We sell toys under our own brand, almost entirely online, to parents of children from three to six. We need a six-legged dancing robot: a big friendly head, a body that turns on its walking legs, swinging arms with claws, music and flashing lights. The child switches it on and it performs; nothing has to be learned. Children will also grab a leg, twist the body, pose the arms and drop the toy, often while it runs. It travels singly in a parcel, and a broken joint or a dead toy on arrival comes straight back to us with a bad review. Parents change the batteries, which must be an ordinary household kind.

It is used indoors, on hard floors and thin mats. It must satisfy EN 71, EN 62115 and ASTM F963. It is an inexpensive toy, so cost matters a great deal.

The maker is a general toy factory with plastics moulding, a toolroom, painting, printing, sewing and hand assembly. It buys in electronics, motors, die castings, and turned, pressed and wire parts.

| Need | Target or limit |
|---|---|
| Yearly volume | 200,000 |
| Height, also while walking | at most 200 mm |
| Circle swept while dancing | at most 200 mm across |
| Mass with batteries | at most 400 g |
| Supply | 4.5 V |
| Dancing on one set of batteries | at least 1.5 h |
| Walking speed on a hard floor | at least 25 mm/s |
| Foot lift, to clear mat edges | at least 4 mm |
| Body turn | full turns without end, at least 8 rpm |
| Arm swing | at least 30° |
| Drops onto a hard floor | from 850 mm, still works |
| Leg, body or arm held or twisted while running | no damage |
| Battery access | only with a tool; the fastener stays on the toy |

**Design reasoning**

**What the dance asks of the drive**

I design for 340 g with cells, which is 3.3 N. Six legs walk as two tripods, so three feet carry all of it at each step. The harder loads come from the child: a held leg, a twisted body, a forced arm, a drop. Every driven motion therefore needs a place where it slips.

The body turns without end. A wire through the waist would wind up, so the batteries, board and motor all sit above it, and only a shaft goes down to the legs.

**One motor or three, and where the cells go**

| Choice | Alternative | Why it loses |
|---|---|---|
| One motor in the torso, one vertical shaft | A motor each for legs, waist and arms | The leg motor sits below an endless waist and needs sliding contacts; two more motors and drivers to pay for |
| Three AA cells | Three AAA cells | At 0.6 A, AAA gives roughly 1 h, AA about 2.5 h (estimates) |
| Cells crosswise in the head | Cells in the backpack | Stacked they are 2 × 14.6 + 14.3 = 43.5 mm high; the backpack is 35 mm |
| One wobbling ring lifts all six legs | A lifting cam for each leg | Six cams and followers round one shaft, all to be timed |
| Slipping clutch | Fuse alone | A stalled motor gives about 2.9 × 100 × 0.65 = 189 mN·m at the shaft before a fuse reacts |

The price of one motor is a fixed dance: legs, waist and arms always move together.

**From motor to shaft**

A flat-can 130 motor drives four spur stages of module 0.5: 30/9 × 27/9 × 27/9 × 30/9 = 100:1. At 0.76 mN·m and 65% efficiency the shaft gets 49 mN·m at 80 rpm.

| Motion | What it asks |
|---|---|
| Lifting the robot | 7.4 N × 1.8 mm = 13 mN·m at the shaft, before friction |
| Waist | about 15 mN·m, or 15 / 7.4 = 2 mN·m at the shaft |
| Arms | about 5 mN·m at each shoulder |
| All together, with friction | estimated 35 mN·m greased, 55 dry |

Greased, the motor has a margin of 1.4. Dry, it has none, so grease is part of the design.

A 10 N spring presses the output wheel into a toothed disc on the shaft. This clutch should slip at about 105 mN·m. The shaft is a 3 mm steel hexagon in three moulded bearings.

**Six legs from one shaft**

Each leg hangs on two links 17 mm apart. The upper link is 29 mm long outside its pin and has a 13 mm tail inside. A ring tilted by 12.2° moves two lifters through 3.6 mm, and each lifter works the tails of one tripod: 3.6 × 29 / 13 = 8 mm at the foot. The robot's weight returns as 3.3 × 29 / 13 = 7.4 N on a lifter, and passes down the stack of hubs to the floor of the bottom bearing.

A quarter turn apart from the lift, four eccentric discs with 2.2 mm throw push four flat sliders through 4.4 mm. Two tilt the front and rear legs. The other two swing and splay the side legs by their lower links, so the upright hip posts carry no torque. A side foot strides about 12 mm.

**A waist that turns, slips and must not tilt**

An 18:36 gear pair drives a 10-tooth planet round a 37-tooth ring: 7.4 shaft turns to one body turn, or 10.8 rpm. The body turns the same way as the shaft, so the legs see about 91 rpm. The ring is held in the chassis by three sprung noses that click round at about 0.2 N·m when a child twists the body.

Three washers under the deck hold the body down. Since the shaft bridges the waist, tilting would bend it. A ring rib and twelve spokes, 1.2 × 2.4 mm, stiffen the deck.

**Arms that give way**

A grooved cam on top of the shaft swings two rockers through ±20°. Each arm is held in its rocker by a squeezed O-ring and slips at about 30 mN·m, as far as stops at 29° below and 21° above level. The claws turn on snapped stems with the same kind of ring.

**Materials and processes at 200,000 a year**

At this volume moulds pay for every plastic piece. They ask for walls of about 1.3 to 2 mm, draft, and gates away from running faces.

| Pieces | Material | Process | What it asks of the shape |
|---|---|---|---|
| Body shells, hatch, bay, arms, leg halves, side carriers, gear case and cover | ABS | injection moulding | shells split on the centre plane; screws from the right only |
| Chassis, bottom plate, links, end carriers, claws, trim, face, ear rings, grille, badge | ABS, black | injection moulding | colour moulded in, no paint |
| Visor; eye lenses and ear domes | PC; PS | injection moulding | gates on hidden rims |
| Lifters, sliders, wobble ring, waist race, rockers, clutch disc, alternate gears | acetal | injection moulding | runs mostly against PA6, steel or ABS; sliders, ball pockets and clutch run acetal on acetal and need grease |
| Eccentrics, keeper, wobble hub, knuckles, arm cam and cap, the other gears | PA6 | injection moulding | parted so that running discs need no slides |
| Main shaft | free-cutting steel | drawn bar, turned, nickel-plated | two ring grooves |
| Clutch spring | stainless steel | coiled | |
| Battery contacts | phosphor bronze | stamped, nickel-plated | flat, with barbed prongs |
| Board | FR4 | etched and soldered | 50 × 24 mm |

Bought parts are the motor, speaker, switch, lamps, plugs and sockets, cells, pull ribbon, pins, O-rings, washers, retaining rings, cell springs and 2.2 mm tapping screws.

**Wires that stay above the waist**

The slide switch breaks the positive lead. The board has a 0.75 A resettable fuse and blocks reversed cells. Supply and motor plugs are each of their own kind, so neither fits a wrong socket. The ear leads lie in a loop, long enough to plug in before the shells close.

**Building and opening it**

1. The clutch and waist pinion go onto the shaft, then shaft and wheels into the gear case. Cover, arm cam and motor follow.
2. Each shell first gets its own ear and arm. Gearbox, face, battery bay, grille, switch and badge are then laid into the left shell, and the right shell is screwed on.
3. The body stands on the chassis and gets its three washers.
4. Turned over, the robot takes the leg drive piece by piece from below. Dogs and pegs allow only one timing. Grease goes in, and four screws close the bottom plate.

Parents open only the hatch. For repair, four screws open the leg drive. The body has five more, but its foot stands inside the chassis rim, so the leg drive and the waist washers must come out before the shells can part.

**Check against the brief**

| Target | Verdict |
|---|---|
| 200,000 a year | not shown: the processes suit it, but mould cavities for 6 × 200,000 = 1.2 million of each leg half are still to be planned |
| Height 200 mm | met: 171 mm standing, about 175 at the top of a step |
| Circle 200 mm | met: about 172 mm, over the claws at their widest roll with arms level |
| Mass 400 g | not shown: 340 g by estimate, with 70 g of cells; summed piece by piece it may come to about 370, so the first mouldings must be weighed |
| 4.5 V | met: three cells in series |
| 1.5 h | to be tested; about 2.5 h estimated |
| 25 mm/s | to be tested; 2 × 12 × 91 / 60 = 36 mm/s without slip |
| Foot lift 4 mm | to be tested; 8 mm by geometry, about 5 after play and flex |
| Body turn 8 rpm | endless, and 10.8 rpm at rated shaft speed; to be tested on run-down cells, where the shaft must still make 8 × 7.4 = 59 rpm |
| Arm swing 30° | met: 40°, less about 3° of play |
| Drop from 850 mm | not met by calculation: a fall that tilts the body bends the shaft, see below; to be tested once that is changed |
| Held or twisted | to be tested once the shaft is changed, as a sideways push on the head can bend it; clutch, waist and arms slip |
| Battery access | met as to the tool: a tab and a screw hold the hatch; the screw's 2.2 mm thread hangs behind a 1.8 mm hole, a hold still to be pull-tested |
| Toy standards | to be tested; if the ear domes, of brittle PS, break sharp in the drops, they must change to PC |
| Single parcel | open: the pack, not designed yet, must keep the head from tilting on the chassis, and be dropped with the toy in it |
| Music and lights | speaker and four lamps are drawn; the board's circuit and tunes are still to be worked out |
| Low cost | not costed; the many small mouldings and hand assembly weigh on it, and must be priced before moulds are ordered |

Weak spots, all of them still open:

- The shaft's lower ring groove is the first thing to yield if the head is pushed sideways with the chassis held, at an estimated 32 N. The drop test has to confirm it, but a fall brings 3.3 N × 0.85 m = 2.8 J. If only half of that tilts the waist, 32 N would need 1.4 J / 32 N = 44 mm of give, which the toy doesn't have on a hard floor. Before release the shaft, still in one piece in the robot modelled below, must be parted at the waist and joined by a coupling that turns and steadies its lower half, but gives when the body tilts. What deck and washers then bear in a fall has to be worked out, and the toy must come through its drops.
- A leg jammed at full clutch torque loads a lifter with 105 / 1.8 = 58 N at mid-stroke and more toward the ends, far above its walking load. Lifter posts and link tails have to be calculated for it, and the clutch spring made softer if they are too weak. That needs a test too.
- An arm posed more than 22° below level lets its claw brush the raised legs. Then the arm or the waist slips. The lower stop must move up from 29° to 21°.

design.py (build123d, millimetres) builds the pieces and their assembly, and ends with product, the parts list, where each made piece names the folder of its shop programs. Its other words: bodies: what moves as one, the first standing still; joins: how the copies of a body hold; joints: a tree, each at 0 in the pose drawn; stops: copies that meet at the end of a range; loops: pins that close a linkage; couples: gears, screws, belts and cables; followers: pushed along until they touch; cables: drawn only; order: each copy with the way it comes from, and how far; show: about six seconds of the product at work; yearly: how many are made in a year; spec: the ratings, loads, sizes and flows of such a product; drives: what moves each axis. Part 1 of 3:

FILE: design.py
"""Six-legged dancing toy robot. The body faces +x; one motor works legs, waist and arms."""

from functools import cache
from math import acos, asin, atan2, cos, degrees, hypot, pi, prod, radians, sin, sqrt, tan

from build123d import *


# Mouldings and screws
WALL = 1.6
DRAFT, FINE_DRAFT, SHUT_DRAFT = 1.0, 0.6, 3.2  # walls; ribs, bosses and bores; edges at which the halves of a mould shut on each other
LEAD_IN, INSIDE_R, ROOT_R = 0.3, 0.8, 0.5  # chamfers; corners between walls; roots of ribs
VESTIGE, GATE_DIMPLE = 0.5, 2.0  # what a gate leaves standing, and a dimple that takes it
SLOT_PLAY = 0.3  # a locating slot is this much longer than wide
SCREW_D, PILOT_D, CLEAR_D, RECESS_D, BOSS_D = 2.2, 1.85, 2.5, 4.8, 4.6  # tapping screws ST2.2
PIN_D, PIN_TIGHT, PIN_FREE = 2.0, 1.98, 2.15  # steel pins, and their holes
PEG_D, PEG_FREE = 3.0, 3.2  # moulded pegs, and their holes
PLAY, CLOSE = 0.16, 0.12  # of a moulded running fit, and of the open-sided ones that lift the legs
RING_ID, RING_CORD, RING_GLAND = 4.0, 1.0, 0.8  # O-rings 4 x 1, squeezed by a fifth
CLIP_GROOVE, CLIP_D, CLIP_THICK, CLIP_ROOM = (2.3, 1.9), (6.0, 4.5), (0.6, 0.5), (0.65, 0.55)  # retaining rings DIN 6799, lower and upper
CLIP_CATCH = 0.17  # how far each lip of a ring reaches round its groove

# Head: an egg behind, which runs out into the hood
HEAD_X, HEAD_Z = -6.0, 125.5
HEAD_BACK, HEAD_HALF, HEAD_UP, HEAD_DOWN, HEAD_FULL = 44.7, 43.0, 44.8, 31.0, (2.15, 2.3, 2.2)
HOOD = [  # x, half width, bottom, top, and how full the section is: above, below and at the side
    (3, 43.0, 95.0, 169.3, (2.15, 2.3, 2.2)),
    (11, 43.0, 95.5, 166.2, (2.25, 2.5, 2.2)),
    (19, 43.5, 96.0, 162.4, (2.5, 2.9, 2.15)),
    (27, 44.4, 96.3, 159.1, (2.9, 3.4, 2.1)),
    (35, 45.3, 96.3, 156.4, (3.4, 3.6, 2.05)),
    (43, 45.9, 96.2, 154.6, (3.7, 3.6, 2.05)),
    (51, 46.2, 96.0, 153.8, (3.8, 3.6, 2.05)),
]
LIP_X, LIP_LEAN, LIP_ROUND = 40.2, 12, 1.1
FACE_X, FACE_LEAN = 34.8, 6.5
FACE_HALF, FACE_HIGH, FACE_FULL, FACE_LEDGE = 42.6, 27.0, (3.5, 2.0), 1.1
VISOR_DEEP, VISOR_BULGE, PLATE = 2.2, 1.8, 1.5
EYE_Y, EYE_Z, EYE_HALF, EYE_HIGH, EYE_FULL, EYE_RIBS, EYE_PITCH = 19.4, 1.4, 7.0, 11.6, (2.8, 2.8), 12, 1.7
JAW_TOP, JAW_DEEP, JAW_HOLES, JAW_RIBS, VISOR_TAB = -13.5, 3.2, (12.5, 24.5), (6.5, 18.5), (22.0, -23.2)
EAR_X, EAR_Y, EAR_Z, EAR_TOE = -3.2, 45.6, 127.0, 7
EAR_R, EAR_DEEP, DOME_R, DOME_HIGH = 18.8, 11.0, 13.6, 6.6
PRISM_PITCH = 2.3  # square studs for the dome's prisms
FIN_ANGLE, FIN_REACH, FIN_ROOT, FIN_TIP, FIN_DOWN = 128, 30.0, 13.0, 9.5, 2.2
GRILLE_X, GRILLE_Z, GRILLE_LEAN, GRILLE_R, GRILLE_HIGH = -1.2, 166.1, 7.5, 17.4, 4.5
SLOT_ANGLE, SLOT_PITCH, SLOT_W, SLOT_LENGTHS = 38, 8.6, 3.8, (17, 26, 17)
GRILLE_FOOT, GRILLE_TAB, TAB_LONG, TAB_THICK = -3.9, 10.0, 2.1, 1.2
SPEAKER_D, SPEAKER_Z, VISOR_PEG, EAR_PEG, EAR_LAMP_Y = 28.0, -0.6, 21.8, 2.4, 31.4

# Torso and backpack
TORSO = [  # z, back, front, half width
    (55, -30.6, 30.8, 34.0), (65, -29.6, 29.6, 33.6), (75, -28.0, 27.5, 32.8),
    (85, -26.0, 25.2, 31.4), (95, -24.0, 23.2, 29.6), (108, -21.5, 21.0, 27.0),
]
TORSO_FULL, TORSO_FOOT, CHEEK_Y = (2.4, 2.4, 2.4), 57.2, 32.4
PACK = [(-16, 67.2), (-16, 102.6), (-54.5, 100.6), (-54.5, 73.5), (-38, 67.2)]
PACK_HALF, PACK_ROUND, PACK_SLOT = 31.5, 3.2, (-47.2, 84.8, 19.5, 3.0)
NAPE_X, NAPE_R, NAPE_HALF, NAPE_Z = -30.4, 26.0, 19.5, (90, 103)  # the passage from the head to the backpack
PASSAGE = [(15, 98), (19.6, 98), (24.2, 82), (23, 78), (15, 78)]  # y, z of the one from the torso
BADGE_TOP, BADGE_FOOT, BADGE_HALVES = 95.6, 84.4, (11.8, 9.4)
BADGE_BACK, BADGE_SPAN = 19.0, (14.0, 16.0)  # its back, and the depth that it is cut from
SHELL_SCREWS = [(23.3, 151.8, 4), (-26.0, 160.0, -6), (22.3, 66.4, 3), (-34.0, 72.5, 9)]  # x, z, and the y where the bosses meet
NECK_SCREW = (11.0, 95.3, -18.0)  # this one holds the gearbox
SWITCH_Z, SWITCH_SIZE, SWITCH_TRAVEL = 87.0, (5.6, 12.0, 5.6), 3.0
SWITCH_X = PACK[2][0] + WALL + 0.3 + SWITCH_SIZE[0] / 2

# Battery bay behind the hatch in the head: three AA cells (IEC R6)
CELL_D, CELL_LONG, CELL_PITCH = 14.3, 50.3, 14.6
BAY_X, BAY_Z, BAY_HALF, BAY_HIGH, BAY_WALL, BAY_PEG_Z = -6.5, 129.4, 27.3, 22.0, 2.0, 12.0
HATCH_X, HATCH_FLARE, HATCH_SCREW, HATCH_TAB = -25.0, (10, 25), (-34.3, 154.7), 4.0
HATCH_HOLE, CAPTIVE_NECK, CAPTIVE_THREAD = 1.8, (1.6, 7.2), 5.8  # the hatch's screw is turned through this hole, and then hangs in it by its neck
STRIP, CONTACT_HALF, CONTACT_BACK, DIMPLE_D, DIMPLE_HIGH = 0.35, 5.1, -5.2, 3.0, 0.4
PRONG_W, PRONG_SLIT, PRONG_ROOT, PRONG_BARB, PRONG_OUT = 1.4, 0.6, -3.0, 0.35, 3.2
LIP_THICK, LIP_GAPS, CELL_SPRING = 1.0, (8.0, 6.4), (7.0, 4.4, 0.5)  # gaps at the minus and the plus pole; the spring's foot, tip and wire
MARK_Y, MARK_LONG, MARK_W, MARK_DEEP, RIBBON_W, RIBBON_THICK, RIBBON_END = 18.5, 5.0, 1.0, 0.3, 10.0, 0.15, -32.0
CELL_X, CONTACT_Y = BAY_X - CELL_D / 2 - 0.05, BAY_HALF - 0.1
POLE_Y, CELL_WAYS = CONTACT_Y - STRIP - DIMPLE_HIGH, (1, -1, 1)  # where a plus pole lies, and on which side, from the lowest cell up
PRONG_Z = CONTACT_HALF - PRONG_W / 2

# Board behind the face, with its sockets; supply and motor each have a kind of their own, so that no other lead fits there
BOARD_SIZE, BOARD_CORNER, BOARD_STAND, BOARD_SCREW = (50.0, 24.0, 1.6), 1.5, 12.8, (9.5, 0.0)
JST = {"XH-2": ((7.4, 5.75, 7.0), 9.8, 2.5), "PH-3": ((7.9, 4.5, 6.0), 8.0, 4.0), "PH-2": ((5.9, 4.5, 6.0), 8.0, 2.0)}  # socket, mated height, end pins
SOCKETS = {"supply": ("XH-2", -8, -8), "motor": ("PH-3", 2.5, -8), "speaker": ("PH-2", 0, 8), "left ear": ("PH-2", 18, 8), "right ear": ("PH-2", -18, 8)}

# Arms
SHOULDER_X, SHOULDER_Z, SHOULDER_Y, SHOULDER_OUT, SHOULDER_ROUND = -3.5, 91.5, 35.7, 48.4, 7.5
SHOULDER = [(-10, -6), (-5.5, -12.4), (5, -12.4), (9.5, -7.5), (9.5, 7.5), (5, 12.4), (-5.5, 12.4), (-10, 6)]
ARM_DROOP, ARM_SPLAY, ARM_Y, ARM_HALF = 16, 9, 42.0, 4.6
ELBOW_X, ELBOW_D, ELBOW_CAP, WRIST_X, WRIST_HIGH, WRIST_WALL = 25.5, 11.6, 8.0, 44.5, 6.0, 2.6
CLAW_R, CLAW_HALF, CLAW_BORE, CLAW_GAP = 10.7, 6.0, 9.6, 3.6
CLAW_ROLL = {1: 38, -1: -8}
STEM_D, STEM_MOUTH, STEM_HEAD, HEEL_D = 4.0, 3.4, 5.8, 7.6
RELIEF_WIDE, RELIEF_DEEP = 3.0, 2.8  # behind the wrist's bore, from its axis
STUB_D, STUB_IN, ARM_JOURNAL, FLUTE, ARM_PIN_D, ARM_PIN_END, ARM_WASHER = 11.4, 26.5, 8.4, 2.2, 4.3, 22.3, (2.7, 6.0, 0.5)
ROCKER_D, ROCKER_END, ROCKER_LEVER, ROCKER_PIN, ROCKER_PIN_Y, PEDESTAL, TRUNNION = 8.9, 7.4, 4.4, 2.8, 4.1, 1.8, (6.3, 3.2)
ROCKER_FLANGE = STUB_IN - 0.15 - PLATE
ARM_SWING, HUMP, CAM_D, CAM_HUB, CAM_TOP, CAM_FLAT, CAM_PLAY = 20, 100, 10.0, 6.1, 95.0, 2.2, 0.25
CAM_GATE_R = 1.8  # on the end of the cam's hub
# Set by hand, an arm slips as far as its stops. Below 22 degrees a claw brushes the legs: then the arm slips up again, or the waist slips
ARM_STOPS, STOP_R, STOP_DEEP, STOP_RIB = (-29, 21), (4.6, 7.7), 2.6, 1.6  # from level; the lug and the rib

# Chassis
RIM_R, RIM_TOP, STEP_R, STEP_TOP, STEP_FOOT = 38.5, 64.5, 37.3, 59.0, 54.5
DECK_Z, DECK_TOP = 55.0, 56.6
RIB_R, RIB_THICK, RIB_DEEP = 13.3, 1.2, 2.4  # under the deck: the inside of the ring round the waist's washers, and the ribs' section
SKIRT_FOOT, SKIRT_R, SKIRT_IN, SKIRT_HALVES = 37.0, (35.8, 31.4), 30.0, (9.8, 6.3)
POST_R, POST_ANGLES, POST_D, POST_FOOT, POST_SEAT = 29.5, (38, 142, 218, 322), 5.2, 22.0, 1.8
DISH_R, DISH_FOOT, DISH_TOP, PEG_FOOT, LOBE_FOOT, LOBE_TOP = 20.5, 10.0, 15.8, 6.5, (12.2, 15.2), 17.2
SIDE_HIPS = (60, 120, 240, 300)
HIP_R, HIP_FOOT, HIP_TOP = 32.0, 22.4, 51.2
HIP_D, HIP_BOSS = 3.8, 7.2
TONGUE_X, TONGUE_HALF, HOOK_X, HOOK_HALF, BARB = (-2.0, 1.8), 2.6, (-4.5, -3.0), 1.6, 0.6  # of the end carriers

# Legs: outline of a shell, u outward from its inner edge and v up from the knee groove, with the crown at each point
LEG = [(0, 0, 0.1), (0, 14, 0.1), (0, 28, 0.1), (0.9, 35.5, 0.5), (5.5, 39.2, 1.2), (11.8, 39.0, 1.25), (16.6, 36.8, 1.15),
       (19.8, 32.0, 1), (21.3, 23.0, 0.9), (21.3, 13.5, 0.8), (20.4, 5.5, 0.8), (18.4, -2.3, 0.8), (14.2, -10.6, 0.8),
       (9.6, -15.7, 0.9), (5.2, -17.0, 0.9), (2.0, -14.4, 0.5), (0.5, -8.0, 0.2)]
LEG_SIDE = [(-22, 4.6), (0, 8.9), (22, 11.1), (44, 11.6)]  # v, half width
LEG_CROWN, LEG_WALL, LEG_NOTCH, KNEE_GROOVE = 4.0, 1.5, (7.0, 34.6), (1.7, 0.8)
LEG_WINDOWS = [(14.0, 26.6, 4.9, 3.9), (14.2, 19.8, 4.9, 3.9), (4.9, -5.4, 3.8, 4.6), (11.3, -5.2, 3.8, 4.6)]
KNEE, TOE_PEG = (8.0, 30.0), (7.0, -11.2)
LATCH_Y, LATCH_THICK, LATCH_W, LATCH_BAR = 6.0, 2.1, 4.4, 1.8  # the hook behind the second window
TRIM_V, TRIM_HALF, TRIM_PROUD = (13.5, 32.6), 4.2, 1.2
LINK_LONG, LINK_GAP, LINK_HALF, LINK_HIGH, LUG_HALF, LUG_D = 29.0, 17.0, 4.0, 3.0, 1.95, 4.6
FORK_HALF, POST_X = LUG_HALF + PLAY / 2, (-2.8, 3.0)
LINK_IN, LINK_Z, TAIL = 4.0, 44.7, 13.0  # the upper pins lie inside the hip axis
SIDE_TILT, END_TILT = 8, 24  # in the other half of a step the side legs splay to 20 degrees, and the end legs draw in to 10
FOOT_LIFT, END_HOVER = 8.0, 1.8  # play and flex take 3 mm of the lift
TWIST = 19.5

# Leg drive
SHAFT_AF, SHAFT_TIGHT, SHAFT_SLIP, SHAFT_CLEAR, SHAFT_ENDS, HUB_D, SLEEVE_D = 3.0, 2.94, 3.08, 3.8, (12.5, 85.7), 5.4, 8.3
COLLAR_FOOT, ECCENTRIC_FOOT = 54.6, 12.0
DOG_D, DOG_LONG, DOGS = 1.8, 1.8, ((-2.9, -2.9), (4.4, 0.0))  # they time eccentrics and keeper, which slip onto the shaft
WOBBLE_Z, WOBBLE_R, WOBBLE_BALL, RING, RING_BORE, FLANGE_D, FLANGE_BACK, HUB_PEG = 34.1, 8.5, 4.0, 3.0, 10.0, 14.0, 3.9, (3.1, 1.2, 1.6)
RING_FLAT, KEEPER_OVAL = 15.6, 9.6  # the ring's flat faces, and the length of the oval journal in its slanted bore
LIFTER_Z, LIFTER_PLATE, LIFTER_R, LIFTER_POST, POCKET_LIP = (30.7, 50.3), 3.0, 9.5, (7.6, 12.7, 3.5), 0.6
RAIL_D, RAIL_HALF, RAIL_SHELF, JAW_REACH, JAW_HALF = 2.4, 2.8, (2.3, 1.7), 1.5, 3.4
GUIDE_R, GUIDE_ANGLES, GUIDE_LONG = 16.3, (30, 210), 42
THROW, ECCENTRIC_D, PUSH_X, KNUCKLE_IN, KNUCKLE_ARM, KNUCKLE_BACK, KNUCKLE_Z, SOCKET_D = 2.2, 10.0, 25.0, 12.5, 4.5, 2.6, 27.3, 7.0
SLIDER, SLIDER_FOOT, SLIDER_SUNK = 2.8, 17.4, 0.4  # four sliders lie on each other; their faces are sunk where the discs pass
SIDE_Z, PUSH_Z = SLIDER_FOOT + SLIDER, SLIDER_FOOT + 3 * SLIDER  # where the two sliders of a pair meet
KEEPER_FOOT = PUSH_Z + SLIDER - SLIDER_SUNK + PLAY

# Gearbox
MODULE, PINION, WHEELS, SHIFT, BACKLASH = 0.5, 9, (30, 27, 27, 30), 0.3, 0.12  # 100:1; shift and backlash are in modules
WAIST_TEETH, PLANET_TEETH, RACE_MODULE, RACE_R, WAIST_HUB = (18, 36), 10, 1.0, 21.3, 12.6  # 7.4 turns of the main shaft to one of the body
DETENT_R, DETENT_ARC, DETENT_RIDE, DETENT_FLANK = (22.3, 23.9), 26, 0.5, 30  # three arms of 3 N each: the waist slips at 0.2 N m
NOTCH_R, NOTCH_TOP, NOTCHES = (24.4, 26.0), 58.4, 12
WAIST_R, WAIST_ANGLES, JOURNAL_R = 8.7, (25, 155, 270), 11.1
WAIST_FOOT, WAIST_WASHER = DECK_Z - 0.25, (3.2, 7.0, 0.5)
CASE_X, CASE_Y, CASE_ROUND, CASE_DISC = (-17.0, 18.3), (-22.0, 25.4), 13.0, 27.6
FLOOR_Z, FLOOR_TOP, COVER_Z, COVER_TOP, COLLAR_D, CASE_PEG_X = 59.2, 61.0, 84.0, 85.6, 10.0, 10.0
CASE_PEG_Z = (FLOOR_Z + FLOOR_TOP) / 2
CASE_SCREWS = [(13.4, 17.2), (-14.0, 4.0), (-9.2, -17.3)]
WHEEL_Z = [(78.0, 81.2, 82.8), (75.6, 78.8, 80.5), (68.9, 76.1, 78.1)]  # foot of the pinion, foot and top of the wheel; the gaps clear their gates
WAIST_Z, OUTPUT_Z, CLUTCH_Z = (61.2, 64.8), (70.2, 73.4), (68.2, 74.2, 75.7)  # the disc: foot of its sleeve, face and top
CLUTCH_R, CLUTCH_TEETH, CLUTCH_HIGH = (3.6, 6.0), 8, CLUTCH_Z[1] - OUTPUT_Z[1]
SPRING_WIRE, SPRING_D, SPRING_COILS, SPRING_FREE = 0.7, 7.6, 3, 10.2  # 10 N as fitted, 12 N as the teeth ride over
GROOVES = (COLLAR_FOOT - CLIP_ROOM[0], CLUTCH_Z[2])  # the two rings in them take the spring's thrust
AXLE_LONG, AXLE_TOP, SPINDLE_TOP, PLANET_Z, NECK_PILOT = 20, 84.7, 85.5, (57.0, 59.5), 7.0
MOTOR_X, MOTOR_D, MOTOR_FLATS, MOTOR_LONG = 12.8, 20.1, 15.1, 25.0  # can of size 130
MOTOR_FRONT, PINION_LONG, PINION_HUB = MOTOR_X + MOTOR_FLATS / 2, 3.0, 1.2
FIRST_BEARING, LAST_BEARING = 241, 225  # from the motor to the first axle, from the main shaft to the last

X, Y, Z = Vector(1, 0, 0), Vector(0, 1, 0), Vector(0, 0, 1)
ADD, CUT, KEEP = Mode.ADD, Mode.SUBTRACT, Mode.INTERSECT
ON_BASE = (Align.CENTER, Align.CENTER, Align.MIN)


def polar(r, angle, z=0):
    return Vector(r * cos(radians(angle)), r * sin(radians(angle)), z)


def slope(angle):
    return tan(radians(angle))


def level(z):
    return Plane.XY.offset(z)


def side_view(y=0):
    """A plane for outlines in (x, z); its normal points to -y."""
    return Plane.XZ.offset(-y)


def front_view(x=0):
    """A plane for outlines in (y, z); its normal points to +x."""
    return Plane.YZ.offset(x)


def turn_in_plane(point, angle):
    u, v = point
    return u * cos(radians(angle)) - v * sin(radians(angle)), u * sin(radians(angle)) + v * cos(radians(angle))


def bearing(a, b):
    return degrees(atan2(b.Y - a.Y, b.X - a.X))


# Where the legs stand: between two steps, with the two tripods level, the end sliders pushed out and the side sliders drawn in

def knee_height(tilt):
    sole = Edge.make_spline([turn_in_plane((u - KNEE[0], v - KNEE[1]), tilt) for u, v, _ in LEG[11:] + LEG[:2]])
    return -sole.bounding_box().min.Y


ENDS, SIDES = (0, 3), (1, 2, 4, 5)  # legs, counted to the left from the front one
SWING_WAY, KNUCKLE = (0, -1, 1) * 2, polar(HIP_R - KNUCKLE_IN, 60)
SWING = 60 - bearing(KNUCKLE + Y * 2 * THROW, polar(HIP_R, 60))  # from here toward the nearer end leg
STROKE = FOOT_LIFT * TAIL / LINK_LONG
WOBBLE = degrees(asin(STROKE / 2 / WOBBLE_R))
LIFTER_PLATES = (LIFTER_Z[1] - LIFTER_PLATE, WOBBLE_Z + FLANGE_BACK + STROKE / 2 + 0.4)  # undersides: the front lifter's is the upper one
TAIL_BEND = degrees(asin((knee_height(SIDE_TILT) - LINK_Z) / LINK_LONG))  # a side leg's tail lies level at mid stroke
END_PIN_Z = LINK_Z - (knee_height(SIDE_TILT) - knee_height(END_TILT) - END_HOVER) * TAIL / (LINK_LONG + TAIL)
PIN_Z = [END_PIN_Z if k in ENDS else LINK_Z for k in range(6)]
RISE = [TAIL_BEND - degrees(atan2(LINK_Z - z, TAIL)) for z in PIN_Z]
TILT = [END_TILT if k in ENDS else SIDE_TILT for k in range(6)]
KNEES = [Vector(HIP_R - LINK_IN, PIN_Z[k]) + polar(LINK_LONG, RISE[k]) for k in range(6)]  # radius and height
ANKLES = [knee + polar(LINK_GAP, tilt - SIDE_TILT - 90) for knee, tilt in zip(KNEES, TILT)]
LOWER_PINS = [Vector(PUSH_X + THROW, PUSH_Z) if k in ENDS else Vector(HIP_R - KNUCKLE_IN + KNUCKLE_ARM, KNUCKLE_Z) for k in range(6)]
PUSH_LONG, LOWER_LONG = ((ANKLES[k] - LOWER_PINS[k]).length for k in (0, 1))

# Where the wheels stand, from the motor to the main shaft, and how each is turned to mesh
CENTRES = [MODULE * (PINION + count) / 2 for count in WHEELS]
FIRST, LAST = X * MOTOR_X + polar(CENTRES[0], FIRST_BEARING), polar(CENTRES[3], LAST_BEARING)
AXLES = [X * MOTOR_X, FIRST, FIRST + polar(CENTRES[1], bearing(FIRST, LAST) + degrees(acos((LAST - FIRST).length / 2 / CENTRES[1]))), LAST, Vector()]


def meshed(driver, turn, count, follower, other):
    line = bearing(driver, follower)
    return (line + 180 + (180 + (line - turn) * count) / other) % (360 / other)


GEAR_TURN = [0.0]
for k, count in enumerate(WHEELS):
    GEAR_TURN.append(meshed(AXLES[k], GEAR_TURN[k], PINION, AXLES[k + 1], count))
WAIST_AT, SHAFT_TURN = MODULE * sum(WAIST_TEETH) / 2, -TWIST
WAIST_TURN = meshed(Vector(), SHAFT_TURN, WAIST_TEETH[0], Y * WAIST_AT, WAIST_TEETH[1])
RACE_TEETH = round(PLANET_TEETH + 2 * WAIST_AT / RACE_MODULE)
RACE_TURN = TWIST + 90 + (WAIST_TURN - 90) * PLANET_TEETH / RACE_TEETH


# Features, each added to or cut from the part that is being built

def rod(at, way, d, length, draft=0.0, mode=ADD):
    """A peg, boss or hole that starts with diameter d and narrows by its draft."""
    with Locations(Plane(origin=at, z_dir=way)):
        if draft:
            Cone(d / 2, d / 2 - length * slope(draft), length, align=ON_BASE, mode=mode)
        else:
            Cylinder(d / 2, length, align=ON_BASE, mode=mode)


def peg(at, way, d, length, draft=0.0):
    """A peg or journal with a chamfered tip."""
    long = length - LEAD_IN
    rod(at, way, d, long, draft)
    rod(Vector(at) + way * long, way, d - 2 * long * slope(draft), LEAD_IN, 45)


def lead_in(at, way, d):
    """The chamfered mouth of a bore that runs from at along way."""
    rod(at, way, d + 2 * LEAD_IN, 2 * LEAD_IN, 45, mode=CUT)


def pilot(at, way, depth):
    """The cored hole in which a tapping screw forms its thread."""
    rod(at, way, PILOT_D, depth, FINE_DRAFT, mode=CUT)


def block(xs, ys, zs, mode=ADD):
    with Locations((min(xs), min(ys), min(zs))):
        Box(*(abs(b - a) for a, b in (xs, ys, zs)), align=Align.MIN, mode=mode)


def outline(points, plane=Plane.XY, corner=0.0):
    if sum(a[0] * b[1] - b[0] * a[1] for a, b in zip(points, [*points[1:], points[0]])) < 0:
        points = points[::-1]
    with BuildSketch(plane) as sketch:
        Polygon(*points, align=None)
        if corner:
            fillet(sketch.vertices(), corner)
    return sketch.sketch


def corners(us, vs):
    return [(us[0], vs[0]), (us[1], vs[0]), (us[1], vs[1]), (us[0], vs[1])]


def about(middle, half):
    return middle - half, middle + half


def prism(points, plane, depth, draft=0.0, corner=0.0, both=False, mode=ADD):
    extrude(outline(points, plane, corner), depth, taper=draft, both=both, mode=mode)


def turned(points, mode=ADD, arc=360):
    """A body of revolution about z through (r, z)."""
    revolve(outline(points, Plane.XZ), Axis.Z, arc, mode=mode)


def slot(a, b, width, z, depth, draft=0.0, both=False, mode=ADD):
    """A round-ended slot or rib from a to b."""
    a, b = Vector(a), Vector(b)
    with BuildSketch(level(z)) as sketch:
        SlotCenterPoint((a + b) / 2, b, width)
    extrude(sketch.sketch, depth, taper=draft, both=both, mode=mode)


def locating_slot(at, along, way, d, depth, draft=0.0):
    """A seat with a chamfered mouth that holds a pin across, and leaves it room along, for the scatter of shrinkage."""
    a, b = (at + along.normalized() * end * SLOT_PLAY / 2 for end in (-1, 1))
    ends = (a.X, a.Y), (b.X, b.Y)
    slot(*ends, d, at.Z, way.Z * depth, draft, mode=CUT)
    slot(*ends, d + 2 * LEAD_IN, at.Z, way.Z * 2 * LEAD_IN, 45, mode=CUT)


def hexagon(af, z0, z1, turn=0.0, mode=CUT):
    with BuildSketch(level(z0)) as sketch:
        RegularPolygon(af / 2, 6, major_radius=False, rotation=turn)
    extrude(sketch.sketch, z1 - z0, mode=mode)


def cap(r, foot, rise, low, mode=ADD):
    """A spherical cap of radius r, on a short wall from low to foot."""
    with BuildSketch(Plane.XZ) as sketch:
        with BuildLine():
            Polyline((0, foot + rise), (0, low), (r + (foot - low) * slope(DRAFT), low), (r, foot))
            RadiusArc((r, foot), (0, foot + rise), -(r * r + rise * rise) / (2 * rise))
        make_face()
    revolve(sketch.sketch, Axis.Z, mode=mode)


def oval_point(half, high, full, angle):
    """On the curve |u| ** n + |v| ** m = 1, with full = (n, m)."""
    c, s, r = cos(radians(angle)), sin(radians(angle)), 1.0
    for _ in range(30):
        r /= (abs(r * c) ** full[0] + abs(r * s) ** full[1]) ** (1 / max(full))
    return half * r * c, high * r * s


def oval(half, high, full, plane=Plane.XY):
    """A full oval: (2, 2) is an ellipse, (3.5, 2) has round ends and a flat top and bottom."""
    points = [plane.from_local_coords(oval_point(half, high, full, a)) for a in range(0, 360, 15)]
    return Face(Wire([Edge.make_spline(points, periodic=True)]))


def half_oval(centre, up, half, above, below, full, whole=False):
    """A section on the +y side of the seam; it leans in from the seam, for draft. whole: both sides, without a seam."""
    centre, points, lean = Vector(centre), [], 0 if whole else slope(1.5)
    for k in range(17):
        angle = 90 - k * 180 / 16
        y, h = oval_point(half, 1, (full[angle < 0], full[2]), angle)
        points.append(centre + Y * y + up * h * ((above if angle > 0 else below) - lean * y))
    if whole:
        return Wire([Edge.make_spline(points + [Vector(p.X, -p.Y, p.Z) for p in points[-2:0:-1]], periodic=True, parameters=list(range(33)))])
    ways = [(Y * s - up * lean).normalized() * (half * pi / 16) for s in (1, -1)]
    return Wire([Edge.make_spline(points, ways, parameters=list(range(17)), scale=False), Edge.make_line(points[-1], points[0])])


# The skin of head, torso and backpack: the left half, inset by a wall

FACE = Plane(origin=(FACE_X, 0, HEAD_Z), x_dir=Y, z_dir=X.rotate(Axis.Y, FACE_LEAN))
LIP = Plane(origin=(LIP_X, 0, HEAD_Z), z_dir=X.rotate(Axis.Z, DRAFT).rotate(Axis.Y, LIP_LEAN))
CROWN = Pos(GRILLE_X, 0, GRILLE_Z) * Rot(0, GRILLE_LEAN, 0)


def ear_plane(side, depth=0.0):
    """The outer face of an ear ring, or a plane that depth under it; x runs forward."""
    return Plane(origin=(EAR_X, side * EAR_Y, EAR_Z), x_dir=X.rotate(Axis.Z, side * EAR_TOE),
                 z_dir=(Y * side).rotate(Axis.Z, side * EAR_TOE)).offset(-depth)


@cache
def head(inset=0.0, whole=False):
    sections = []
    for angle in (3, 13, 24, 35, 46, 57, 68, 79, 90):
        s, x = sin(radians(angle)), HEAD_X - (HEAD_BACK - inset) * cos(radians(angle))
        sections.append(half_oval((x, 0, HEAD_Z), Z, *((size - inset) * s for size in (HEAD_HALF, HEAD_UP, HEAD_DOWN)), HEAD_FULL, whole))
    for x, half, bottom, top, full in HOOD:
        sections.append(half_oval((x, 0, HEAD_Z), Z, half - inset, top - HEAD_Z - inset, HEAD_Z - bottom - inset, full, whole))
    return Solid.make_loft(sections)


@cache
def torso(inset=0.0, whole=False):
    with BuildPart() as body:
        add(Solid.make_loft([half_oval((0, 0, z), X, half - inset, front - inset, -back - inset, TORSO_FULL, whole)
                             for z, back, front, half in TORSO]))
        split(bisect_by=side_view(CHEEK_Y - inset))
    return body.part


@cache
def backpack(inset=0.0):
    with BuildPart() as body:
        with BuildSketch(side_view()):
            add(outline(PACK, corner=PACK_ROUND + 1.5))
            if inset:
                offset(amount=-inset)
        extrude(amount=inset - PACK_HALF, taper=DRAFT)
        fillet(body.faces().sort_by(Axis.Y)[-1].edges(), PACK_ROUND - inset)
    return body.part


@cache
def skin(inset=0.0):
    """Still open-ended at the hood and the waist."""
    with BuildPart() as body:
        add(head(inset))
        add(torso(inset))
        add(backpack(inset))
    return body.part


@cache
def hatch(gap=0.0, sill=DRAFT):
    """The flared room of the hatch at the back of the head; its lower edge falls away by sill."""
    faces = []
    for back in (-5, 32):
        half = BAY_HALF + BAY_WALL + 0.6 + back * slope(HATCH_FLARE[0]) - gap
        low = BAY_Z - BAY_HIGH - BAY_WALL - 0.5 - back * slope(sill) + gap
        top = BAY_Z + BAY_HIGH + BAY_WALL + 0.5 + back * slope(HATCH_FLARE[1]) - gap
        peak = half * slope(DRAFT)
        with BuildSketch(front_view(HATCH_X - back)) as sketch:
            Polygon((-half, low), (0, low - peak), (half, low), (half, top), (0, top + peak), (-half, top), align=None)
            fillet([v for v in sketch.vertices() if abs(v.X) > 1], 3.5 - gap)
        faces.append(sketch.sketch.face().outer_wire())
    return Solid.make_loft(faces, ruled=True)


def badge_room(grow=0.0):
    (top, foot), peak = (half + grow for half in BADGE_HALVES), 0.25
    low, high = BADGE_FOOT - grow, BADGE_TOP + min(grow, 0.15)
    with BuildPart() as room:
        with BuildSketch(front_view(BADGE_SPAN[0])) as sketch:
            Polygon((-foot, low + peak), (0, low), (foot, low + peak), (top, high - peak), (0, high), (-top, high - peak), align=None)
            fillet([v for v in sketch.vertices() if abs(v.X) > 1 and v.Y < low + 1], 2.2 + grow)
        extrude(amount=BADGE_SPAN[1])
    return room.part


@cache
def shell_openings():
    """Openings that the seam runs through: hatch, grille, badge and switch."""
    with BuildPart() as room:
        add(hatch())
        rod(CROWN.position - Plane(CROWN).z_dir * 6, Plane(CROWN).z_dir, 2 * GRILLE_R + 0.4, 40)
        add(badge_room(0.12))
        prism(corners((PACK[2][0] - 3, PACK[2][0] + 2.5), about(SWITCH_Z, 1.8)), side_view(), -(SWITCH_TRAVEL / 2 + 1.9), DRAFT)
    return room.part


def fin_outline(y, grow=0.0, root=EAR_R - 3):
    points = [(root, -FIN_ROOT / 2 - grow), (FIN_REACH + grow, -FIN_TIP / 2 - grow), (FIN_REACH + grow, FIN_TIP / 2 + grow),
              (root, FIN_ROOT / 2 + grow)]
    return outline(points, Plane(origin=(EAR_X, y, EAR_Z), x_dir=X.rotate(Axis.Y, -FIN_ANGLE), z_dir=-Y), max(1.8 + grow, 0.7))


def ear_pegs():
    return [(EAR_X + p.X, EAR_Z + p.Y) for p in (polar(EAR_R - 2.3, a) for a in (70, 250))]


@cache
def ear_recess(grow=0.0, sink=0.0):
    """The seat of the left ear ring and its fin."""
    with BuildPart() as room:
        rod((EAR_X, 27, EAR_Z), Y, 2 * (EAR_R + grow + 0.2), 28, -FINE_DRAFT)
        extrude(fin_outline(27, grow + 0.2), -28, taper=-FINE_DRAFT)
        split(bisect_by=ear_plane(1, EAR_DEEP + sink))
    return room.part


@cache
def shell_recesses(side, grow=0.0):
    """All that is sunk into a shell from outside, drawn on the left."""
    with BuildPart() as room:
        add(ear_recess(grow))
        bore = ARM_JOURNAL + PLAY - 2 * (SHOULDER_Y - STUB_IN) * slope(FINE_DRAFT)  # its draft runs with that of the arm's journal
        rod((SHOULDER_X, STUB_IN, SHOULDER_Z), Y, bore + 2 * grow, 30, -FINE_DRAFT)
        if side < 0:
            for x, z, y in [*SHELL_SCREWS, NECK_SCREW]:
                rod((x, -y + WALL, z), Y, RECESS_D - 0.2 + 2 * grow, 50 + y, -FINE_DRAFT)
    return room.part


def face_section(depth, grow):
    n, m = FACE_FULL
    return half_oval(FACE.origin + FACE.z_dir * depth, FACE.y_dir, FACE_HALF + grow, *(FACE_HIGH + 0.25 + grow,) * 2, (n, n, m))


@cache
def before_the_lip():
    with BuildPart() as room:
        block((20, 70), (-1, 55), (92, 175))
        split(bisect_by=LIP)
    return room.part


@cache
def arm_stop():
    """A lug under the stub reaches into the shoulder; the rib in there meets one end of it or the other."""
    low, high = ARM_STOPS
    with BuildPart() as lug:
        with BuildSketch(Plane(origin=(SHOULDER_X, SHOULDER_Y + STOP_DEEP, SHOULDER_Z), x_dir=X, z_dir=-Y)):
            Circle(STOP_R[1])
            Circle(STOP_R[0], mode=CUT)
            for angle, end in ((low, 1), (high, -1)):
                with Locations(Rot(0, 0, angle) * Pos(end * STOP_R[1], STOP_R[1] - STOP_RIB / 2 - 0.1)):
                    Rectangle(2 * STOP_R[1] + 4, 2 * STOP_R[1], mode=CUT)
        extrude(amount=10, taper=-FINE_DRAFT)
        add(torso(WALL / 2), mode=CUT)
    return lug.part


def switch_holder():
    """It stands on the back wall of the backpack, with rounded roots."""
    wall, front, half, foot = PACK[2][0] + WALL, SWITCH_X + SWITCH_SIZE[0] / 2 + 1.3, 4.1, 5.5
    with BuildSketch(side_view(4)) as holder:
        Polygon(*corners((wall - 1.1, front), about(SWITCH_Z, half)), align=None)
        Polygon(*corners((wall - 1.1, wall), about(SWITCH_Z, foot)), align=None)
        fillet(holder.vertices().group_by(Axis.X)[1].sort_by(Axis.Y)[1:3], INSIDE_R + 0.2)
    return holder.sketch


def body_shell(side):
    """Half of head, torso and backpack, drawn on the left; the right one takes the screws' heads."""
    with BuildPart() as shell:
        add(skin())
        add(skin(WALL), mode=CUT)
        split(bisect_by=Plane(origin=(0, 0, TORSO_FOOT), z_dir=Z.rotate(Axis.X, FINE_DRAFT)))
        with BuildPart(mode=CUT):  # the walls of head and backpack end in a land where they meet
            rod((NAPE_X + NAPE_R, 0, NAPE_Z[0]), Z, 2 * NAPE_R, NAPE_Z[1] - NAPE_Z[0])
            block((NAPE_X - 1, NAPE_X + NAPE_R), (-1, NAPE_HALF), NAPE_Z, mode=KEEP)
        prism(PASSAGE, front_view(PACK[0][0] - WALL), 2 * WALL, both=True, mode=CUT)

        with BuildPart():  # ribs and bosses, which end inside the wall
            for depths in ((0.0, 13), about(-VISOR_DEEP - PLATE - 1.05, 1.05)):  # visor and face plate lie between these
                prism(corners((-32, 32), depths), Plane(FACE.origin + Y * 48, x_dir=-FACE.y_dir, z_dir=-Y), 48, FINE_DRAFT)
            add(Solid.make_loft([face_section(-8, -FACE_LEDGE - 0.5), face_section(15, -FACE_LEDGE + 0.9)]), mode=CUT)
            add(ear_recess(WALL - 0.2, WALL - 0.1))
            rod((EAR_X, EAR_LAMP_Y + 1, EAR_Z), Y, 8.0, 3)  # seat of the ear lamp
            for end in (-1, 1):  # seats of the grille's tabs
                prism(corners(about(end * (GRILLE_R + TAB_LONG), 1.6), (GRILLE_FOOT - 1.3, 2)), Plane(CROWN * Rot(90, 0, 0)), -26, -FINE_DRAFT)
                rod((BAY_X + PLATE / 2, BAY_HALF + BAY_WALL + 0.1, BAY_Z + end * BAY_PEG_Z), Y, 5.6, 6, -FINE_DRAFT)
                rod((end * CASE_PEG_X, CASE_Y[1] + 0.1, CASE_PEG_Z), Y, 5.2, 9, -FINE_DRAFT)
            prism(corners(about(MOTOR_X, 0.6), about(COVER_TOP + MOTOR_LONG + 2.1, 2)), side_view(6), -36, -FINE_DRAFT)  # holds the motor down
            prism(corners((BADGE_BACK - 1.3, BADGE_BACK - 0.1), (BADGE_FOOT + 3, BADGE_FOOT + 6.5)), side_view(11), -14, -FINE_DRAFT)  # holds the badge
            extrude(switch_holder(), -28, taper=-FINE_DRAFT)
            rod((SHOULDER_X, STUB_IN, SHOULDER_Z), Y, STUB_D, 7, -FINE_DRAFT)
            for x, z, y in SHELL_SCREWS + [NECK_SCREW] * (side < 0):
                if side > 0:
                    rod((x, y, z), Y, BOSS_D, 45 - y, -FINE_DRAFT)
                else:
                    rod((x, -y - 1.2 * ((x, z, y) != NECK_SCREW), z), Y, RECESS_D + 2.2, 45 + y, -FINE_DRAFT)
            if side < 0:  # joins the backpack's boss to its floor
                x, z, _ = SHELL_SCREWS[-1]
                prism(corners(about(x, RECESS_D / 2 + 0.9), (PACK[0][1], z)), side_view(), -PACK_HALF, -FINE_DRAFT)
            with BuildPart(mode=KEEP):
                add(skin(WALL / 2))
                block((-45, 30), (-12, 0), (60, 165))
        add(before_the_lip(), mode=CUT)
        lip = [f for f in shell.faces().filter_by(GeomType.PLANE) if f.normal_at().dot(LIP.z_dir) > 0.9999][0]
        fillet(lip.edges().sort_by(SortBy.LENGTH)[-2:], LIP_ROUND)
        rod((SHOULDER_X, SHOULDER_Y - 0.15, SHOULDER_Z), -Y, STUB_D, 7, -DRAFT)
        add(arm_stop())

        add(shell_openings(), mode=CUT)
        add(shell_recesses(side), mode=CUT)
        x, z, long, wide = PACK_SLOT
        prism(corners(about(x, wide / 2), about(z, long / 2)), side_view(PACK_HALF - 0.7), -1, -30, corner=wide / 2 - 0.2, mode=CUT)
        rod((EAR_X, 28, EAR_Z), Y, 5.1, 10, mode=CUT)  # LED 5
        for x, z in ear_pegs():
            rod((x, 31, z), Y, EAR_PEG + 0.1, 7, mode=CUT)
        for end in (-1, 1):
            pocket = corners(about(end * (GRILLE_R + 0.4), TAB_LONG - 0.2), (GRILLE_FOOT - 0.1, GRILLE_FOOT + TAB_THICK + 0.1))
            prism(pocket, Plane(CROWN * Rot(90, 0, 0)), -GRILLE_TAB / 2 - 0.15, FINE_DRAFT, mode=CUT)
            rod((BAY_X + PLATE / 2, BAY_HALF + BAY_WALL, BAY_Z + end * BAY_PEG_Z), Y, PEG_FREE, 3, mode=CUT)
            rod((end * CASE_PEG_X, CASE_Y[1], CASE_PEG_Z), Y, PEG_FREE, 4.5, FINE_DRAFT, mode=CUT)
        prism(corners(about(SWITCH_X, SWITCH_SIZE[0] / 2 + 0.1), about(SWITCH_Z, SWITCH_SIZE[2] / 2 + 0.1)), side_view(3),
              3 - SWITCH_SIZE[1] / 2 - 0.1, mode=CUT)
        prism(corners(about(SWITCH_X + 0.3, 2.2), about(SWITCH_Z, 2.2)), side_view(3), -26, FINE_DRAFT, INSIDE_R, mode=CUT)
        for x, z, y in SHELL_SCREWS + [NECK_SCREW] * (side < 0):
            if side > 0:
                pilot((x, y, z), Y, 11)
            else:
                rod((x, -y, z), -Y, BOSS_D + 0.15, 2, mode=CUT)
                rod((x, -y, z), Y, CLEAR_D, 3, mode=CUT)
        if side < 0:
            mirror(about=Plane.XZ, mode=Mode.REPLACE)
    return shell.part


def make_left_shell():
    return body_shell(1)


def make_right_shell():
    return body_shell(-1)


# Face, ears, crown and chest

def make_visor():
    """The front of its rim lies at z = 0."""
    radius = (FACE_HALF + 2) ** 2 / (2 * VISOR_BULGE)

    def pane(inset, foot):
        with BuildPart() as dome:
            with Locations((0, 0, VISOR_BULGE - radius)):
                Sphere(radius - inset, rotation=(90, 0, 0))
            extrude(oval(FACE_HALF - FACE_LEDGE - 0.3 - inset, FACE_HIGH - FACE_LEDGE - 0.5 - inset, FACE_FULL, level(foot)), 6, dir=Z, mode=KEEP)
        return dome.part

    with BuildPart() as visor:
        extrude(oval(FACE_HALF, FACE_HIGH, FACE_FULL), VISOR_DEEP, dir=-Z)
        add(pane(0, -1))
        extrude(oval(FACE_HALF - 1.3, FACE_HIGH - 1.3, FACE_FULL, level(-1.3)), VISOR_DEEP, dir=-Z, mode=CUT)
        add(pane(1.3, -2), mode=CUT)
        peg((0, VISOR_PEG, 0.6), -Z, 2.2, VISOR_DEEP + PLATE + 0.6)  # clocks it on the face plate
        for side in (-1, 1):
            rod((side * VISOR_TAB[0], VISOR_TAB[1], 0.2), -Z, 1.6, VISOR_DEEP + 0.2)
    return visor.part


def jaw_pocket(grow=0.0):
    """The sunk band under the eyes."""
    with BuildPart() as pocket:
        loft([oval(FACE_HALF - 4.6 + grow - inset, FACE_HIGH - 4.2 + grow - inset, FACE_FULL, level(z))
              for z, inset in ((1, 0), (-1 - JAW_DEEP - grow, 0.15))], ruled=True)
        with BuildPart(mode=KEEP):
            prism([(JAW_TOP + 1.2 + grow, 2), (JAW_TOP - 1 + grow, -JAW_DEEP - grow), (-21 - grow, -JAW_DEEP - grow), (-32, 6)], front_view(-45), 90)
    return pocket.part


def make_face_plate():
    """Its front lies at z = 0."""
    with BuildPart() as plate:
        extrude(oval(FACE_HALF, FACE_HIGH, FACE_FULL), PLATE, dir=-Z)
        with BuildPart():
            add(jaw_pocket(PLATE - 0.1))
            split(bisect_by=level(-0.5), keep=Keep.BOTTOM)
        add(jaw_pocket(), mode=CUT)
        for side in (-1, 1):
            for y in JAW_RIBS:
                block(about(side * y, 0.5), (-23, JAW_TOP + 1), (-JAW_DEEP - 0.5, -0.3))
            extrude(oval(EYE_HALF, EYE_HIGH, EYE_FULL, Plane((side * EYE_Y, EYE_Z, 1))), 4, dir=-Z, mode=CUT)
            for y in JAW_HOLES:
                rod((side * y, JAW_TOP - 4, -JAW_DEEP + 1.2), -Z, 5.0, 4, mode=CUT)
            rod((side * BOARD_SCREW[0], EYE_Z + side * BOARD_SCREW[1], -BOARD_STAND), Z, BOSS_D, BOARD_STAND - 1, -FINE_DRAFT)
            pilot((side * BOARD_SCREW[0], EYE_Z + side * BOARD_SCREW[1], -BOARD_STAND), Z, BOARD_STAND - 1.4)
        with BuildSketch(level(-JAW_DEEP - 0.5)) as smile:
            with Locations((0, JAW_TOP + 9.5)):
                Circle(13.5)
            with Locations((0, JAW_TOP + 1)):
                Rectangle(30, 8, align=(Align.CENTER, Align.MAX), mode=KEEP)
        extrude(amount=1.9)
        rod((0, VISOR_PEG, 0), -Z, 2.3, PLATE, mode=CUT)
    return plate.part

def make_eye_lens():
    """Its rim lies on the face plate, at z = 0, and the visor keeps it there."""
    with BuildPart() as lens:
        extrude(oval(EYE_HALF + 1.1, EYE_HIGH + 1.1, EYE_FULL), 1.2, dir=Z)
        extrude(oval(EYE_HALF - 0.1, EYE_HIGH - 0.1, EYE_FULL), PLATE, dir=-Z)
        extrude(oval(EYE_HALF - 1.2, EYE_HIGH - 1.2, EYE_FULL), PLATE, dir=-Z, mode=CUT)
        with BuildPart():
            with BuildSketch(front_view(-EYE_HALF - 1)):
                with Locations((0, 1.15)), GridLocations(EYE_PITCH, 1, EYE_RIBS, 1):
                    Circle(0.7)
            extrude(amount=2 * EYE_HALF + 2)
            extrude(oval(EYE_HALF, EYE_HIGH, EYE_FULL, level(1)), 2, dir=Z, mode=KEEP)
    return lens.part


def ear_ring(side):
    """Drawn on the left, with a fin that points up and back."""
    foot = EAR_Y - EAR_DEEP - 6
    with BuildPart() as ring:
        rod((EAR_X, foot, EAR_Z), Y, 2 * EAR_R + 0.3, 22, FINE_DRAFT)
        split(bisect_by=ear_plane(1), keep=Keep.BOTTOM)
        chamfer(ring.faces().sort_by(Axis.Y)[-1].edges(), 0.5)
        with BuildPart():
            extrude(fin_outline(foot, 0.1), -22, taper=FINE_DRAFT)
            split(bisect_by=ear_plane(1, FIN_DOWN), keep=Keep.BOTTOM)
            with BuildPart(mode=CUT):
                extrude(fin_outline(55, -1.35, EAR_R + 0.3), 22, taper=FINE_DRAFT)
                split(bisect_by=ear_plane(1, FIN_DOWN + 6.0))
        split(bisect_by=ear_plane(1, EAR_DEEP))
        add(ear_hollow(), mode=CUT)
        rod(ear_plane(1, 2).origin, ear_plane(1).z_dir, 2 * DOME_R + 0.3, 4, mode=CUT)
        lead_in(ear_plane(1, 1.45).origin, ear_plane(1).z_dir, 2 * DOME_R + 0.3)
        for x, z in ear_pegs():
            with BuildPart():
                rod((x, foot, z), Y, 3.2, 20, -FINE_DRAFT)
                split(bisect_by=ear_plane(1, EAR_DEEP))
                split(bisect_by=ear_plane(1, 1), keep=Keep.BOTTOM)
            peg((x, EAR_Y - EAR_DEEP + 2, z), -Y, EAR_PEG, 4.2)
        if side < 0:
            mirror(about=Plane.XZ, mode=Mode.REPLACE)
    return ring.part


def ear_hollow(grow=0.0):
    with BuildPart() as room:
        rod((EAR_X, EAR_Y - EAR_DEEP - 8, EAR_Z), Y, 2 * (EAR_R - 1.2 + grow), 24, FINE_DRAFT)
        split(bisect_by=ear_plane(1, 1.4 - grow), keep=Keep.BOTTOM)
        fillet(room.faces().sort_by(Axis.Y)[-1].edges(), INSIDE_R + grow)
    return room.part


def make_left_ear_ring():
    return ear_ring(1)


def make_right_ear_ring():
    return ear_ring(-1)


def make_ear_dome():
    """The ring's face lies at z = 0; the skirt stands on the floor of the ear's seat."""
    with BuildPart() as dome:
        cap(DOME_R, 0.1, DOME_HIGH - 0.3, -2)
        with BuildPart():  # prisms
            with BuildSketch(level(0.2)):
                with Locations([p for p in GridLocations(PRISM_PITCH, PRISM_PITCH, 12, 12) if p.position.length < DOME_R - 1.5]):
                    Rectangle(PRISM_PITCH - 0.55, PRISM_PITCH - 0.55)
            extrude(amount=DOME_HIGH)
            cap(DOME_R + 0.3, 0.2, DOME_HIGH - 0.1, -1, mode=KEEP)
        turned([(0, -EAR_DEEP), (DOME_R + 0.85, -EAR_DEEP), (DOME_R + 0.75, -1.5), (0, -1.5)])
        cap(DOME_R - 1.1, -0.6, DOME_HIGH - 1, -2.9, mode=CUT)
        rod((0, 0, -EAR_DEEP), Z, 2 * DOME_R - 1.0, EAR_DEEP - 2.8, DRAFT, mode=CUT)
        steps = dome.edges().filter_by(GeomType.CIRCLE)
        fillet([steps.filter_by_position(Axis.Z, *about(z, 0.1)).sort_by(SortBy.RADIUS)[k] for z, k in ((-1.5, 0), (-2.8, -1))], ROOT_R - 0.1)
        fillet(dome.edges().filter_by(GeomType.CIRCLE).filter_by_position(Axis.Z, *about(-0.6, 0.1)), WALL)
    return dome.part


def make_grille():
    with BuildPart() as grille:
        cap(GRILLE_R, 0.9, GRILLE_HIGH - 0.9, GRILLE_FOOT)
        tabs = (-GRILLE_R - TAB_LONG, GRILLE_R + TAB_LONG - VESTIGE)  # the front one is gated at its end
        block(tabs, about(0, GRILLE_TAB / 2), (GRILLE_FOOT, GRILLE_FOOT + TAB_THICK))
        cap(GRILLE_R - 1.4, -0.2, GRILLE_HIGH - 1.3, GRILLE_FOOT, mode=CUT)
        turned([(SPEAKER_D / 2 - 1, SPEAKER_Z), (GRILLE_R - 1, SPEAKER_Z), (GRILLE_R - 1, 0.3), (SPEAKER_D / 2 - 1, 1.4)])  # seat of the speaker
        for angle in range(45, 360, 90):
            slot(polar(SPEAKER_D / 2 + 0.65, angle), polar(GRILLE_R - 1, angle), 1.1, SPEAKER_Z + 0.1, -2.2)
        for k, long in enumerate(SLOT_LENGTHS):
            middle, half = polar((k - 1) * SLOT_PITCH, SLOT_ANGLE + 90), polar((long - SLOT_W) / 2, SLOT_ANGLE)
            slot(middle - half, middle + half, SLOT_W, SPEAKER_Z - 0.1, 8, mode=CUT)
    return grille.part


def make_badge():
    """It comes through the chest from inside; its tabs lie between the wall and a rib."""
    with BuildPart() as badge:
        add(badge_room())
        add(torso(-0.4, True), mode=KEEP)
        with BuildPart():
            prism(corners(about(0, BADGE_HALVES[0] + 0.2), (BADGE_FOOT + 2.6, BADGE_TOP - 4.5)), front_view(BADGE_SPAN[0]), BADGE_SPAN[1])
            add(torso(WALL + 0.5, True), mode=KEEP)
        add(torso(WALL + 1.9, True), mode=CUT)
        back = [(10, 16), (BADGE_BACK + 0.05, 16), (BADGE_BACK + 0.05, 10.4), (MOTOR_FRONT + 0.2, 8.9)]  # it clears the motor
        prism(back + [(x, -y) for x, y in back[::-1]], level(BADGE_FOOT - 1), 14, mode=CUT)
        with BuildPart(mode=CUT):
            add(badge_room(-1.3))
            add(torso(1.1, True), mode=KEEP)
    return badge.part


# Battery bay and hatch

def cell_z(k):
    return BAY_Z + (k - 1) * CELL_PITCH


def contact_seats(side):
    """The middle and the half width of the two contacts at one end of the cells."""
    return [(cell_z(1 + side), CONTACT_HALF), (cell_z(1 - side / 2), CONTACT_HALF + CELL_PITCH / 2)]


def make_battery_bay():
    floor, bed = front_view(BAY_X + PLATE / 2), front_view(BAY_X)
    slot_y, lips = (CONTACT_Y - STRIP - 0.1, BAY_HALF + 0.5), CELL_X + CONTACT_BACK - BAY_X
    with BuildPart() as bay:
        sides = corners(about(0, BAY_HALF + BAY_WALL), about(BAY_Z, BAY_HIGH + BAY_WALL))
        prism(sides, floor, -48, FINE_DRAFT, corner=3)
        add(Pos(1, 0, 1) * head(WALL + 0.8, True), mode=KEEP)
        prism(sides, floor, PLATE / 2, corner=3)
        x, z = HATCH_SCREW
        rod((x, 0, z), X, BOSS_D, BAY_X + PLATE / 2 - x, -FINE_DRAFT)
        with BuildPart(mode=CUT) as room:
            prism(corners(about(0, BAY_HALF), about(BAY_Z, BAY_HIGH)), bed, -48, -FINE_DRAFT, corner=1.3)
            fillet(room.faces().sort_by(Axis.X)[-1].edges(), INSIDE_R)
        prism(corners(about(0, 4.6), (z - 5, z + 5)), front_view(x), -14, -FINE_DRAFT, mode=CUT)  # for the hatch's boss
        prism(corners(about(0, HATCH_TAB + 0.4), (BAY_Z - 30, BAY_Z - 15)), front_view(x + 1), -14, -FINE_DRAFT, mode=CUT)  # for its tab
        neck = CAPTIVE_NECK[1] - WALL
        rod((x, 0, z), X, CLEAR_D + 0.1, neck, FINE_DRAFT, mode=CUT)
        pilot((x + neck, 0, z), X, CAPTIVE_THREAD + 1)
        rod((BAY_X + PLATE, 0, z), -X, 2.6, BAY_X + PLATE - x - neck - CAPTIVE_THREAD - 2.2, FINE_DRAFT, mode=CUT)
        block((BAY_X - 1, BAY_X + RIBBON_THICK + 0.05), about(0, RIBBON_W / 2 + 0.5), about(BAY_Z, BAY_HIGH), mode=CUT)
        for side in (-1, 1):
            # The contacts slide in behind lips. At a plus pole these let only the pip through; at a minus pole they stop the cell short of the spring's end
            prism(corners((side * (slot_y[0] - LIP_THICK - 0.1), side * (BAY_HALF + 0.9)), about(BAY_Z, BAY_HIGH + 0.6)), bed, lips, FINE_DRAFT)
            for middle, half in contact_seats(side):
                prism(corners([side * y for y in slot_y], about(middle, half + PRONG_BARB + 0.05)), bed, -40, -FINE_DRAFT, mode=CUT)
            for k, way in enumerate(CELL_WAYS):
                prism(corners((side * 24, side * (slot_y[0] + 0.1)), about(cell_z(k), LIP_GAPS[way == side] / 2)), bed, lips - 1, -FINE_DRAFT, mode=CUT)
                prism(corners((side * BAY_HALF, side * (slot_y[1] + 0.5)), about(cell_z(k), 2.1)), bed, lips, FINE_DRAFT)  # behind the dimple
                for across, along in [(MARK_LONG, MARK_W), (MARK_W, MARK_LONG)][:1 + (way == side)]:  # polarity
                    block((BAY_X, BAY_X + MARK_DEEP), about(side * MARK_Y, across / 2), about(cell_z(k), along / 2), mode=CUT)
            for end in (-1, 1):
                prism(corners((side * (RIBBON_W / 2 + 1), side * 14), about(BAY_Z + end * CELL_PITCH / 2, 0.6)), bed, -2.8)  # between the cells
                peg((BAY_X + PLATE / 2, side * (BAY_HALF + 0.8), BAY_Z + end * BAY_PEG_Z), Y * side, PEG_D, 3.7)
                for k in (0, 2):  # the prongs come through far from the ear lamps
                    block((BAY_X, BAY_X + PLATE), [side * y for y in slot_y],
                          [cell_z(k) + end * h for h in (CONTACT_HALF - PRONG_W - PRONG_BARB - 0.05, CONTACT_HALF + 0.05)], mode=CUT)
    return bay.part


def hatch_tab():
    """Points in (x, z) along the inside of the head's wall, under the hatch."""
    def at(inset, z):
        return HEAD_X - (HEAD_BACK - inset) * sqrt(1 - ((HEAD_Z - z) / (HEAD_DOWN - inset)) ** 2), z
    edge = BAY_Z - BAY_HIGH - BAY_WALL - 1.5
    return [at(1.0, edge + 3.6), at(1.0, edge + 0.4), at(1.8, edge + 0.4), at(1.8, edge - 0.9), at(3.0, edge - 0.3), at(3.0, edge + 2.8)]


def make_hatch():
    x, z = HATCH_SCREW
    with BuildPart() as door:
        add(head(-0.25, True))
        add(head(WALL - 0.05, True), mode=CUT)
        with BuildPart():
            rod((x - 0.05, 0, z), -X, RECESS_D + 2, 12, -DRAFT)
            for side in (-1, 1):  # ribs that keep the cells in
                prism(corners(about(side * 14, 0.5), about(BAY_Z, CELL_PITCH + 2.5)), front_view(CELL_X - CELL_D / 2 - 0.3), -30, -FINE_DRAFT, 0.3)
            add(head(WALL / 2, True), mode=KEEP)
        roots = [e for e in door.edges(Select.LAST).filter_by(GeomType.BSPLINE) if e.length > 2 * CELL_PITCH and 13 < abs(e.center().Y) < 15]
        fillet(roots, ROOT_R)
        add(hatch(0.15), mode=KEEP)
        prism(hatch_tab(), side_view(), HATCH_TAB, both=True)
        rod((x - WALL, 0, z), -X, RECESS_D - 0.3, 14, -DRAFT, mode=CUT)
        rod((x, 0, z), -X, HATCH_HOLE, 3, mode=CUT)
    return door.part


def contact_flat(cells):
    """Outline of a contact, and the axes of its cells; x runs toward the bay's floor. Two barbed prongs flank the first cell."""
    rows = [(k - (cells - 1) / 2) * CELL_PITCH for k in range(cells)]
    floor, half, inner = BAY_X - CELL_X, CONTACT_HALF, CONTACT_HALF - PRONG_W
    catch, tip = floor + PLATE + 0.1, floor + PLATE + PRONG_OUT
    prong = [(catch, half), (catch, half + PRONG_BARB), (tip, half - 0.2), (tip, inner), (PRONG_ROOT, inner), (PRONG_ROOT, inner - PRONG_SLIT),
             (floor, inner - PRONG_SLIT)]
    points = [(CONTACT_BACK, rows[0] - half), *((x, rows[0] - y) for x, y in prong), *((x, rows[0] + y) for x, y in prong[::-1])]
    if cells > 1:
        points += [(PRONG_ROOT, rows[0] + half), (PRONG_ROOT, rows[0] + half + PRONG_SLIT), (floor, rows[0] + half + PRONG_SLIT), (floor, rows[-1] + half)]
    return points + [(CONTACT_BACK, rows[-1] + half)], rows


def contact(cells):
    """A flat plate that stands on the bay's floor, with a dimple for each cell: a pip lies on it, or a spring round it."""
    points, rows = contact_flat(cells)
    with BuildPart() as strip:
        prism(points, Plane.XY, STRIP)
        for row in rows:
            for z, mode in ((STRIP, ADD), (0, CUT)):
                rod((0, row, z), Z, DIMPLE_D + 2 * DIMPLE_HIGH, DIMPLE_HIGH, 45, mode=mode)
    return strip.part


def make_end_contact():
    return contact(1)


def make_bridge_contact():
    return contact(2)


def make_board():
    with BuildPart() as board:
        with BuildSketch():
            RectangleRounded(*BOARD_SIZE[:2], BOARD_CORNER)
            with Locations([(side * BOARD_SCREW[0], side * BOARD_SCREW[1]) for side in (-1, 1)]):
                Circle(CLEAR_D / 2, mode=CUT)
        extrude(amount=BOARD_SIZE[2])
    return board.part


# Arms: x along the arm, y outward, origin on the shoulder axis

FOREARM = Pos(9, ARM_Y, 0) * Rot(0, 0, ARM_SPLAY) * Pos(-9, 0, 0)
FOREARM_RIM = Plane(FOREARM * Pos(0, -ARM_HALF, 0) * Rot(90, 0, 0))
WRIST = Plane(FOREARM * Pos(WRIST_X - WRIST_WALL, 0, 0) * Rot(0, 90, 0))  # the inner face of the wrist's wall
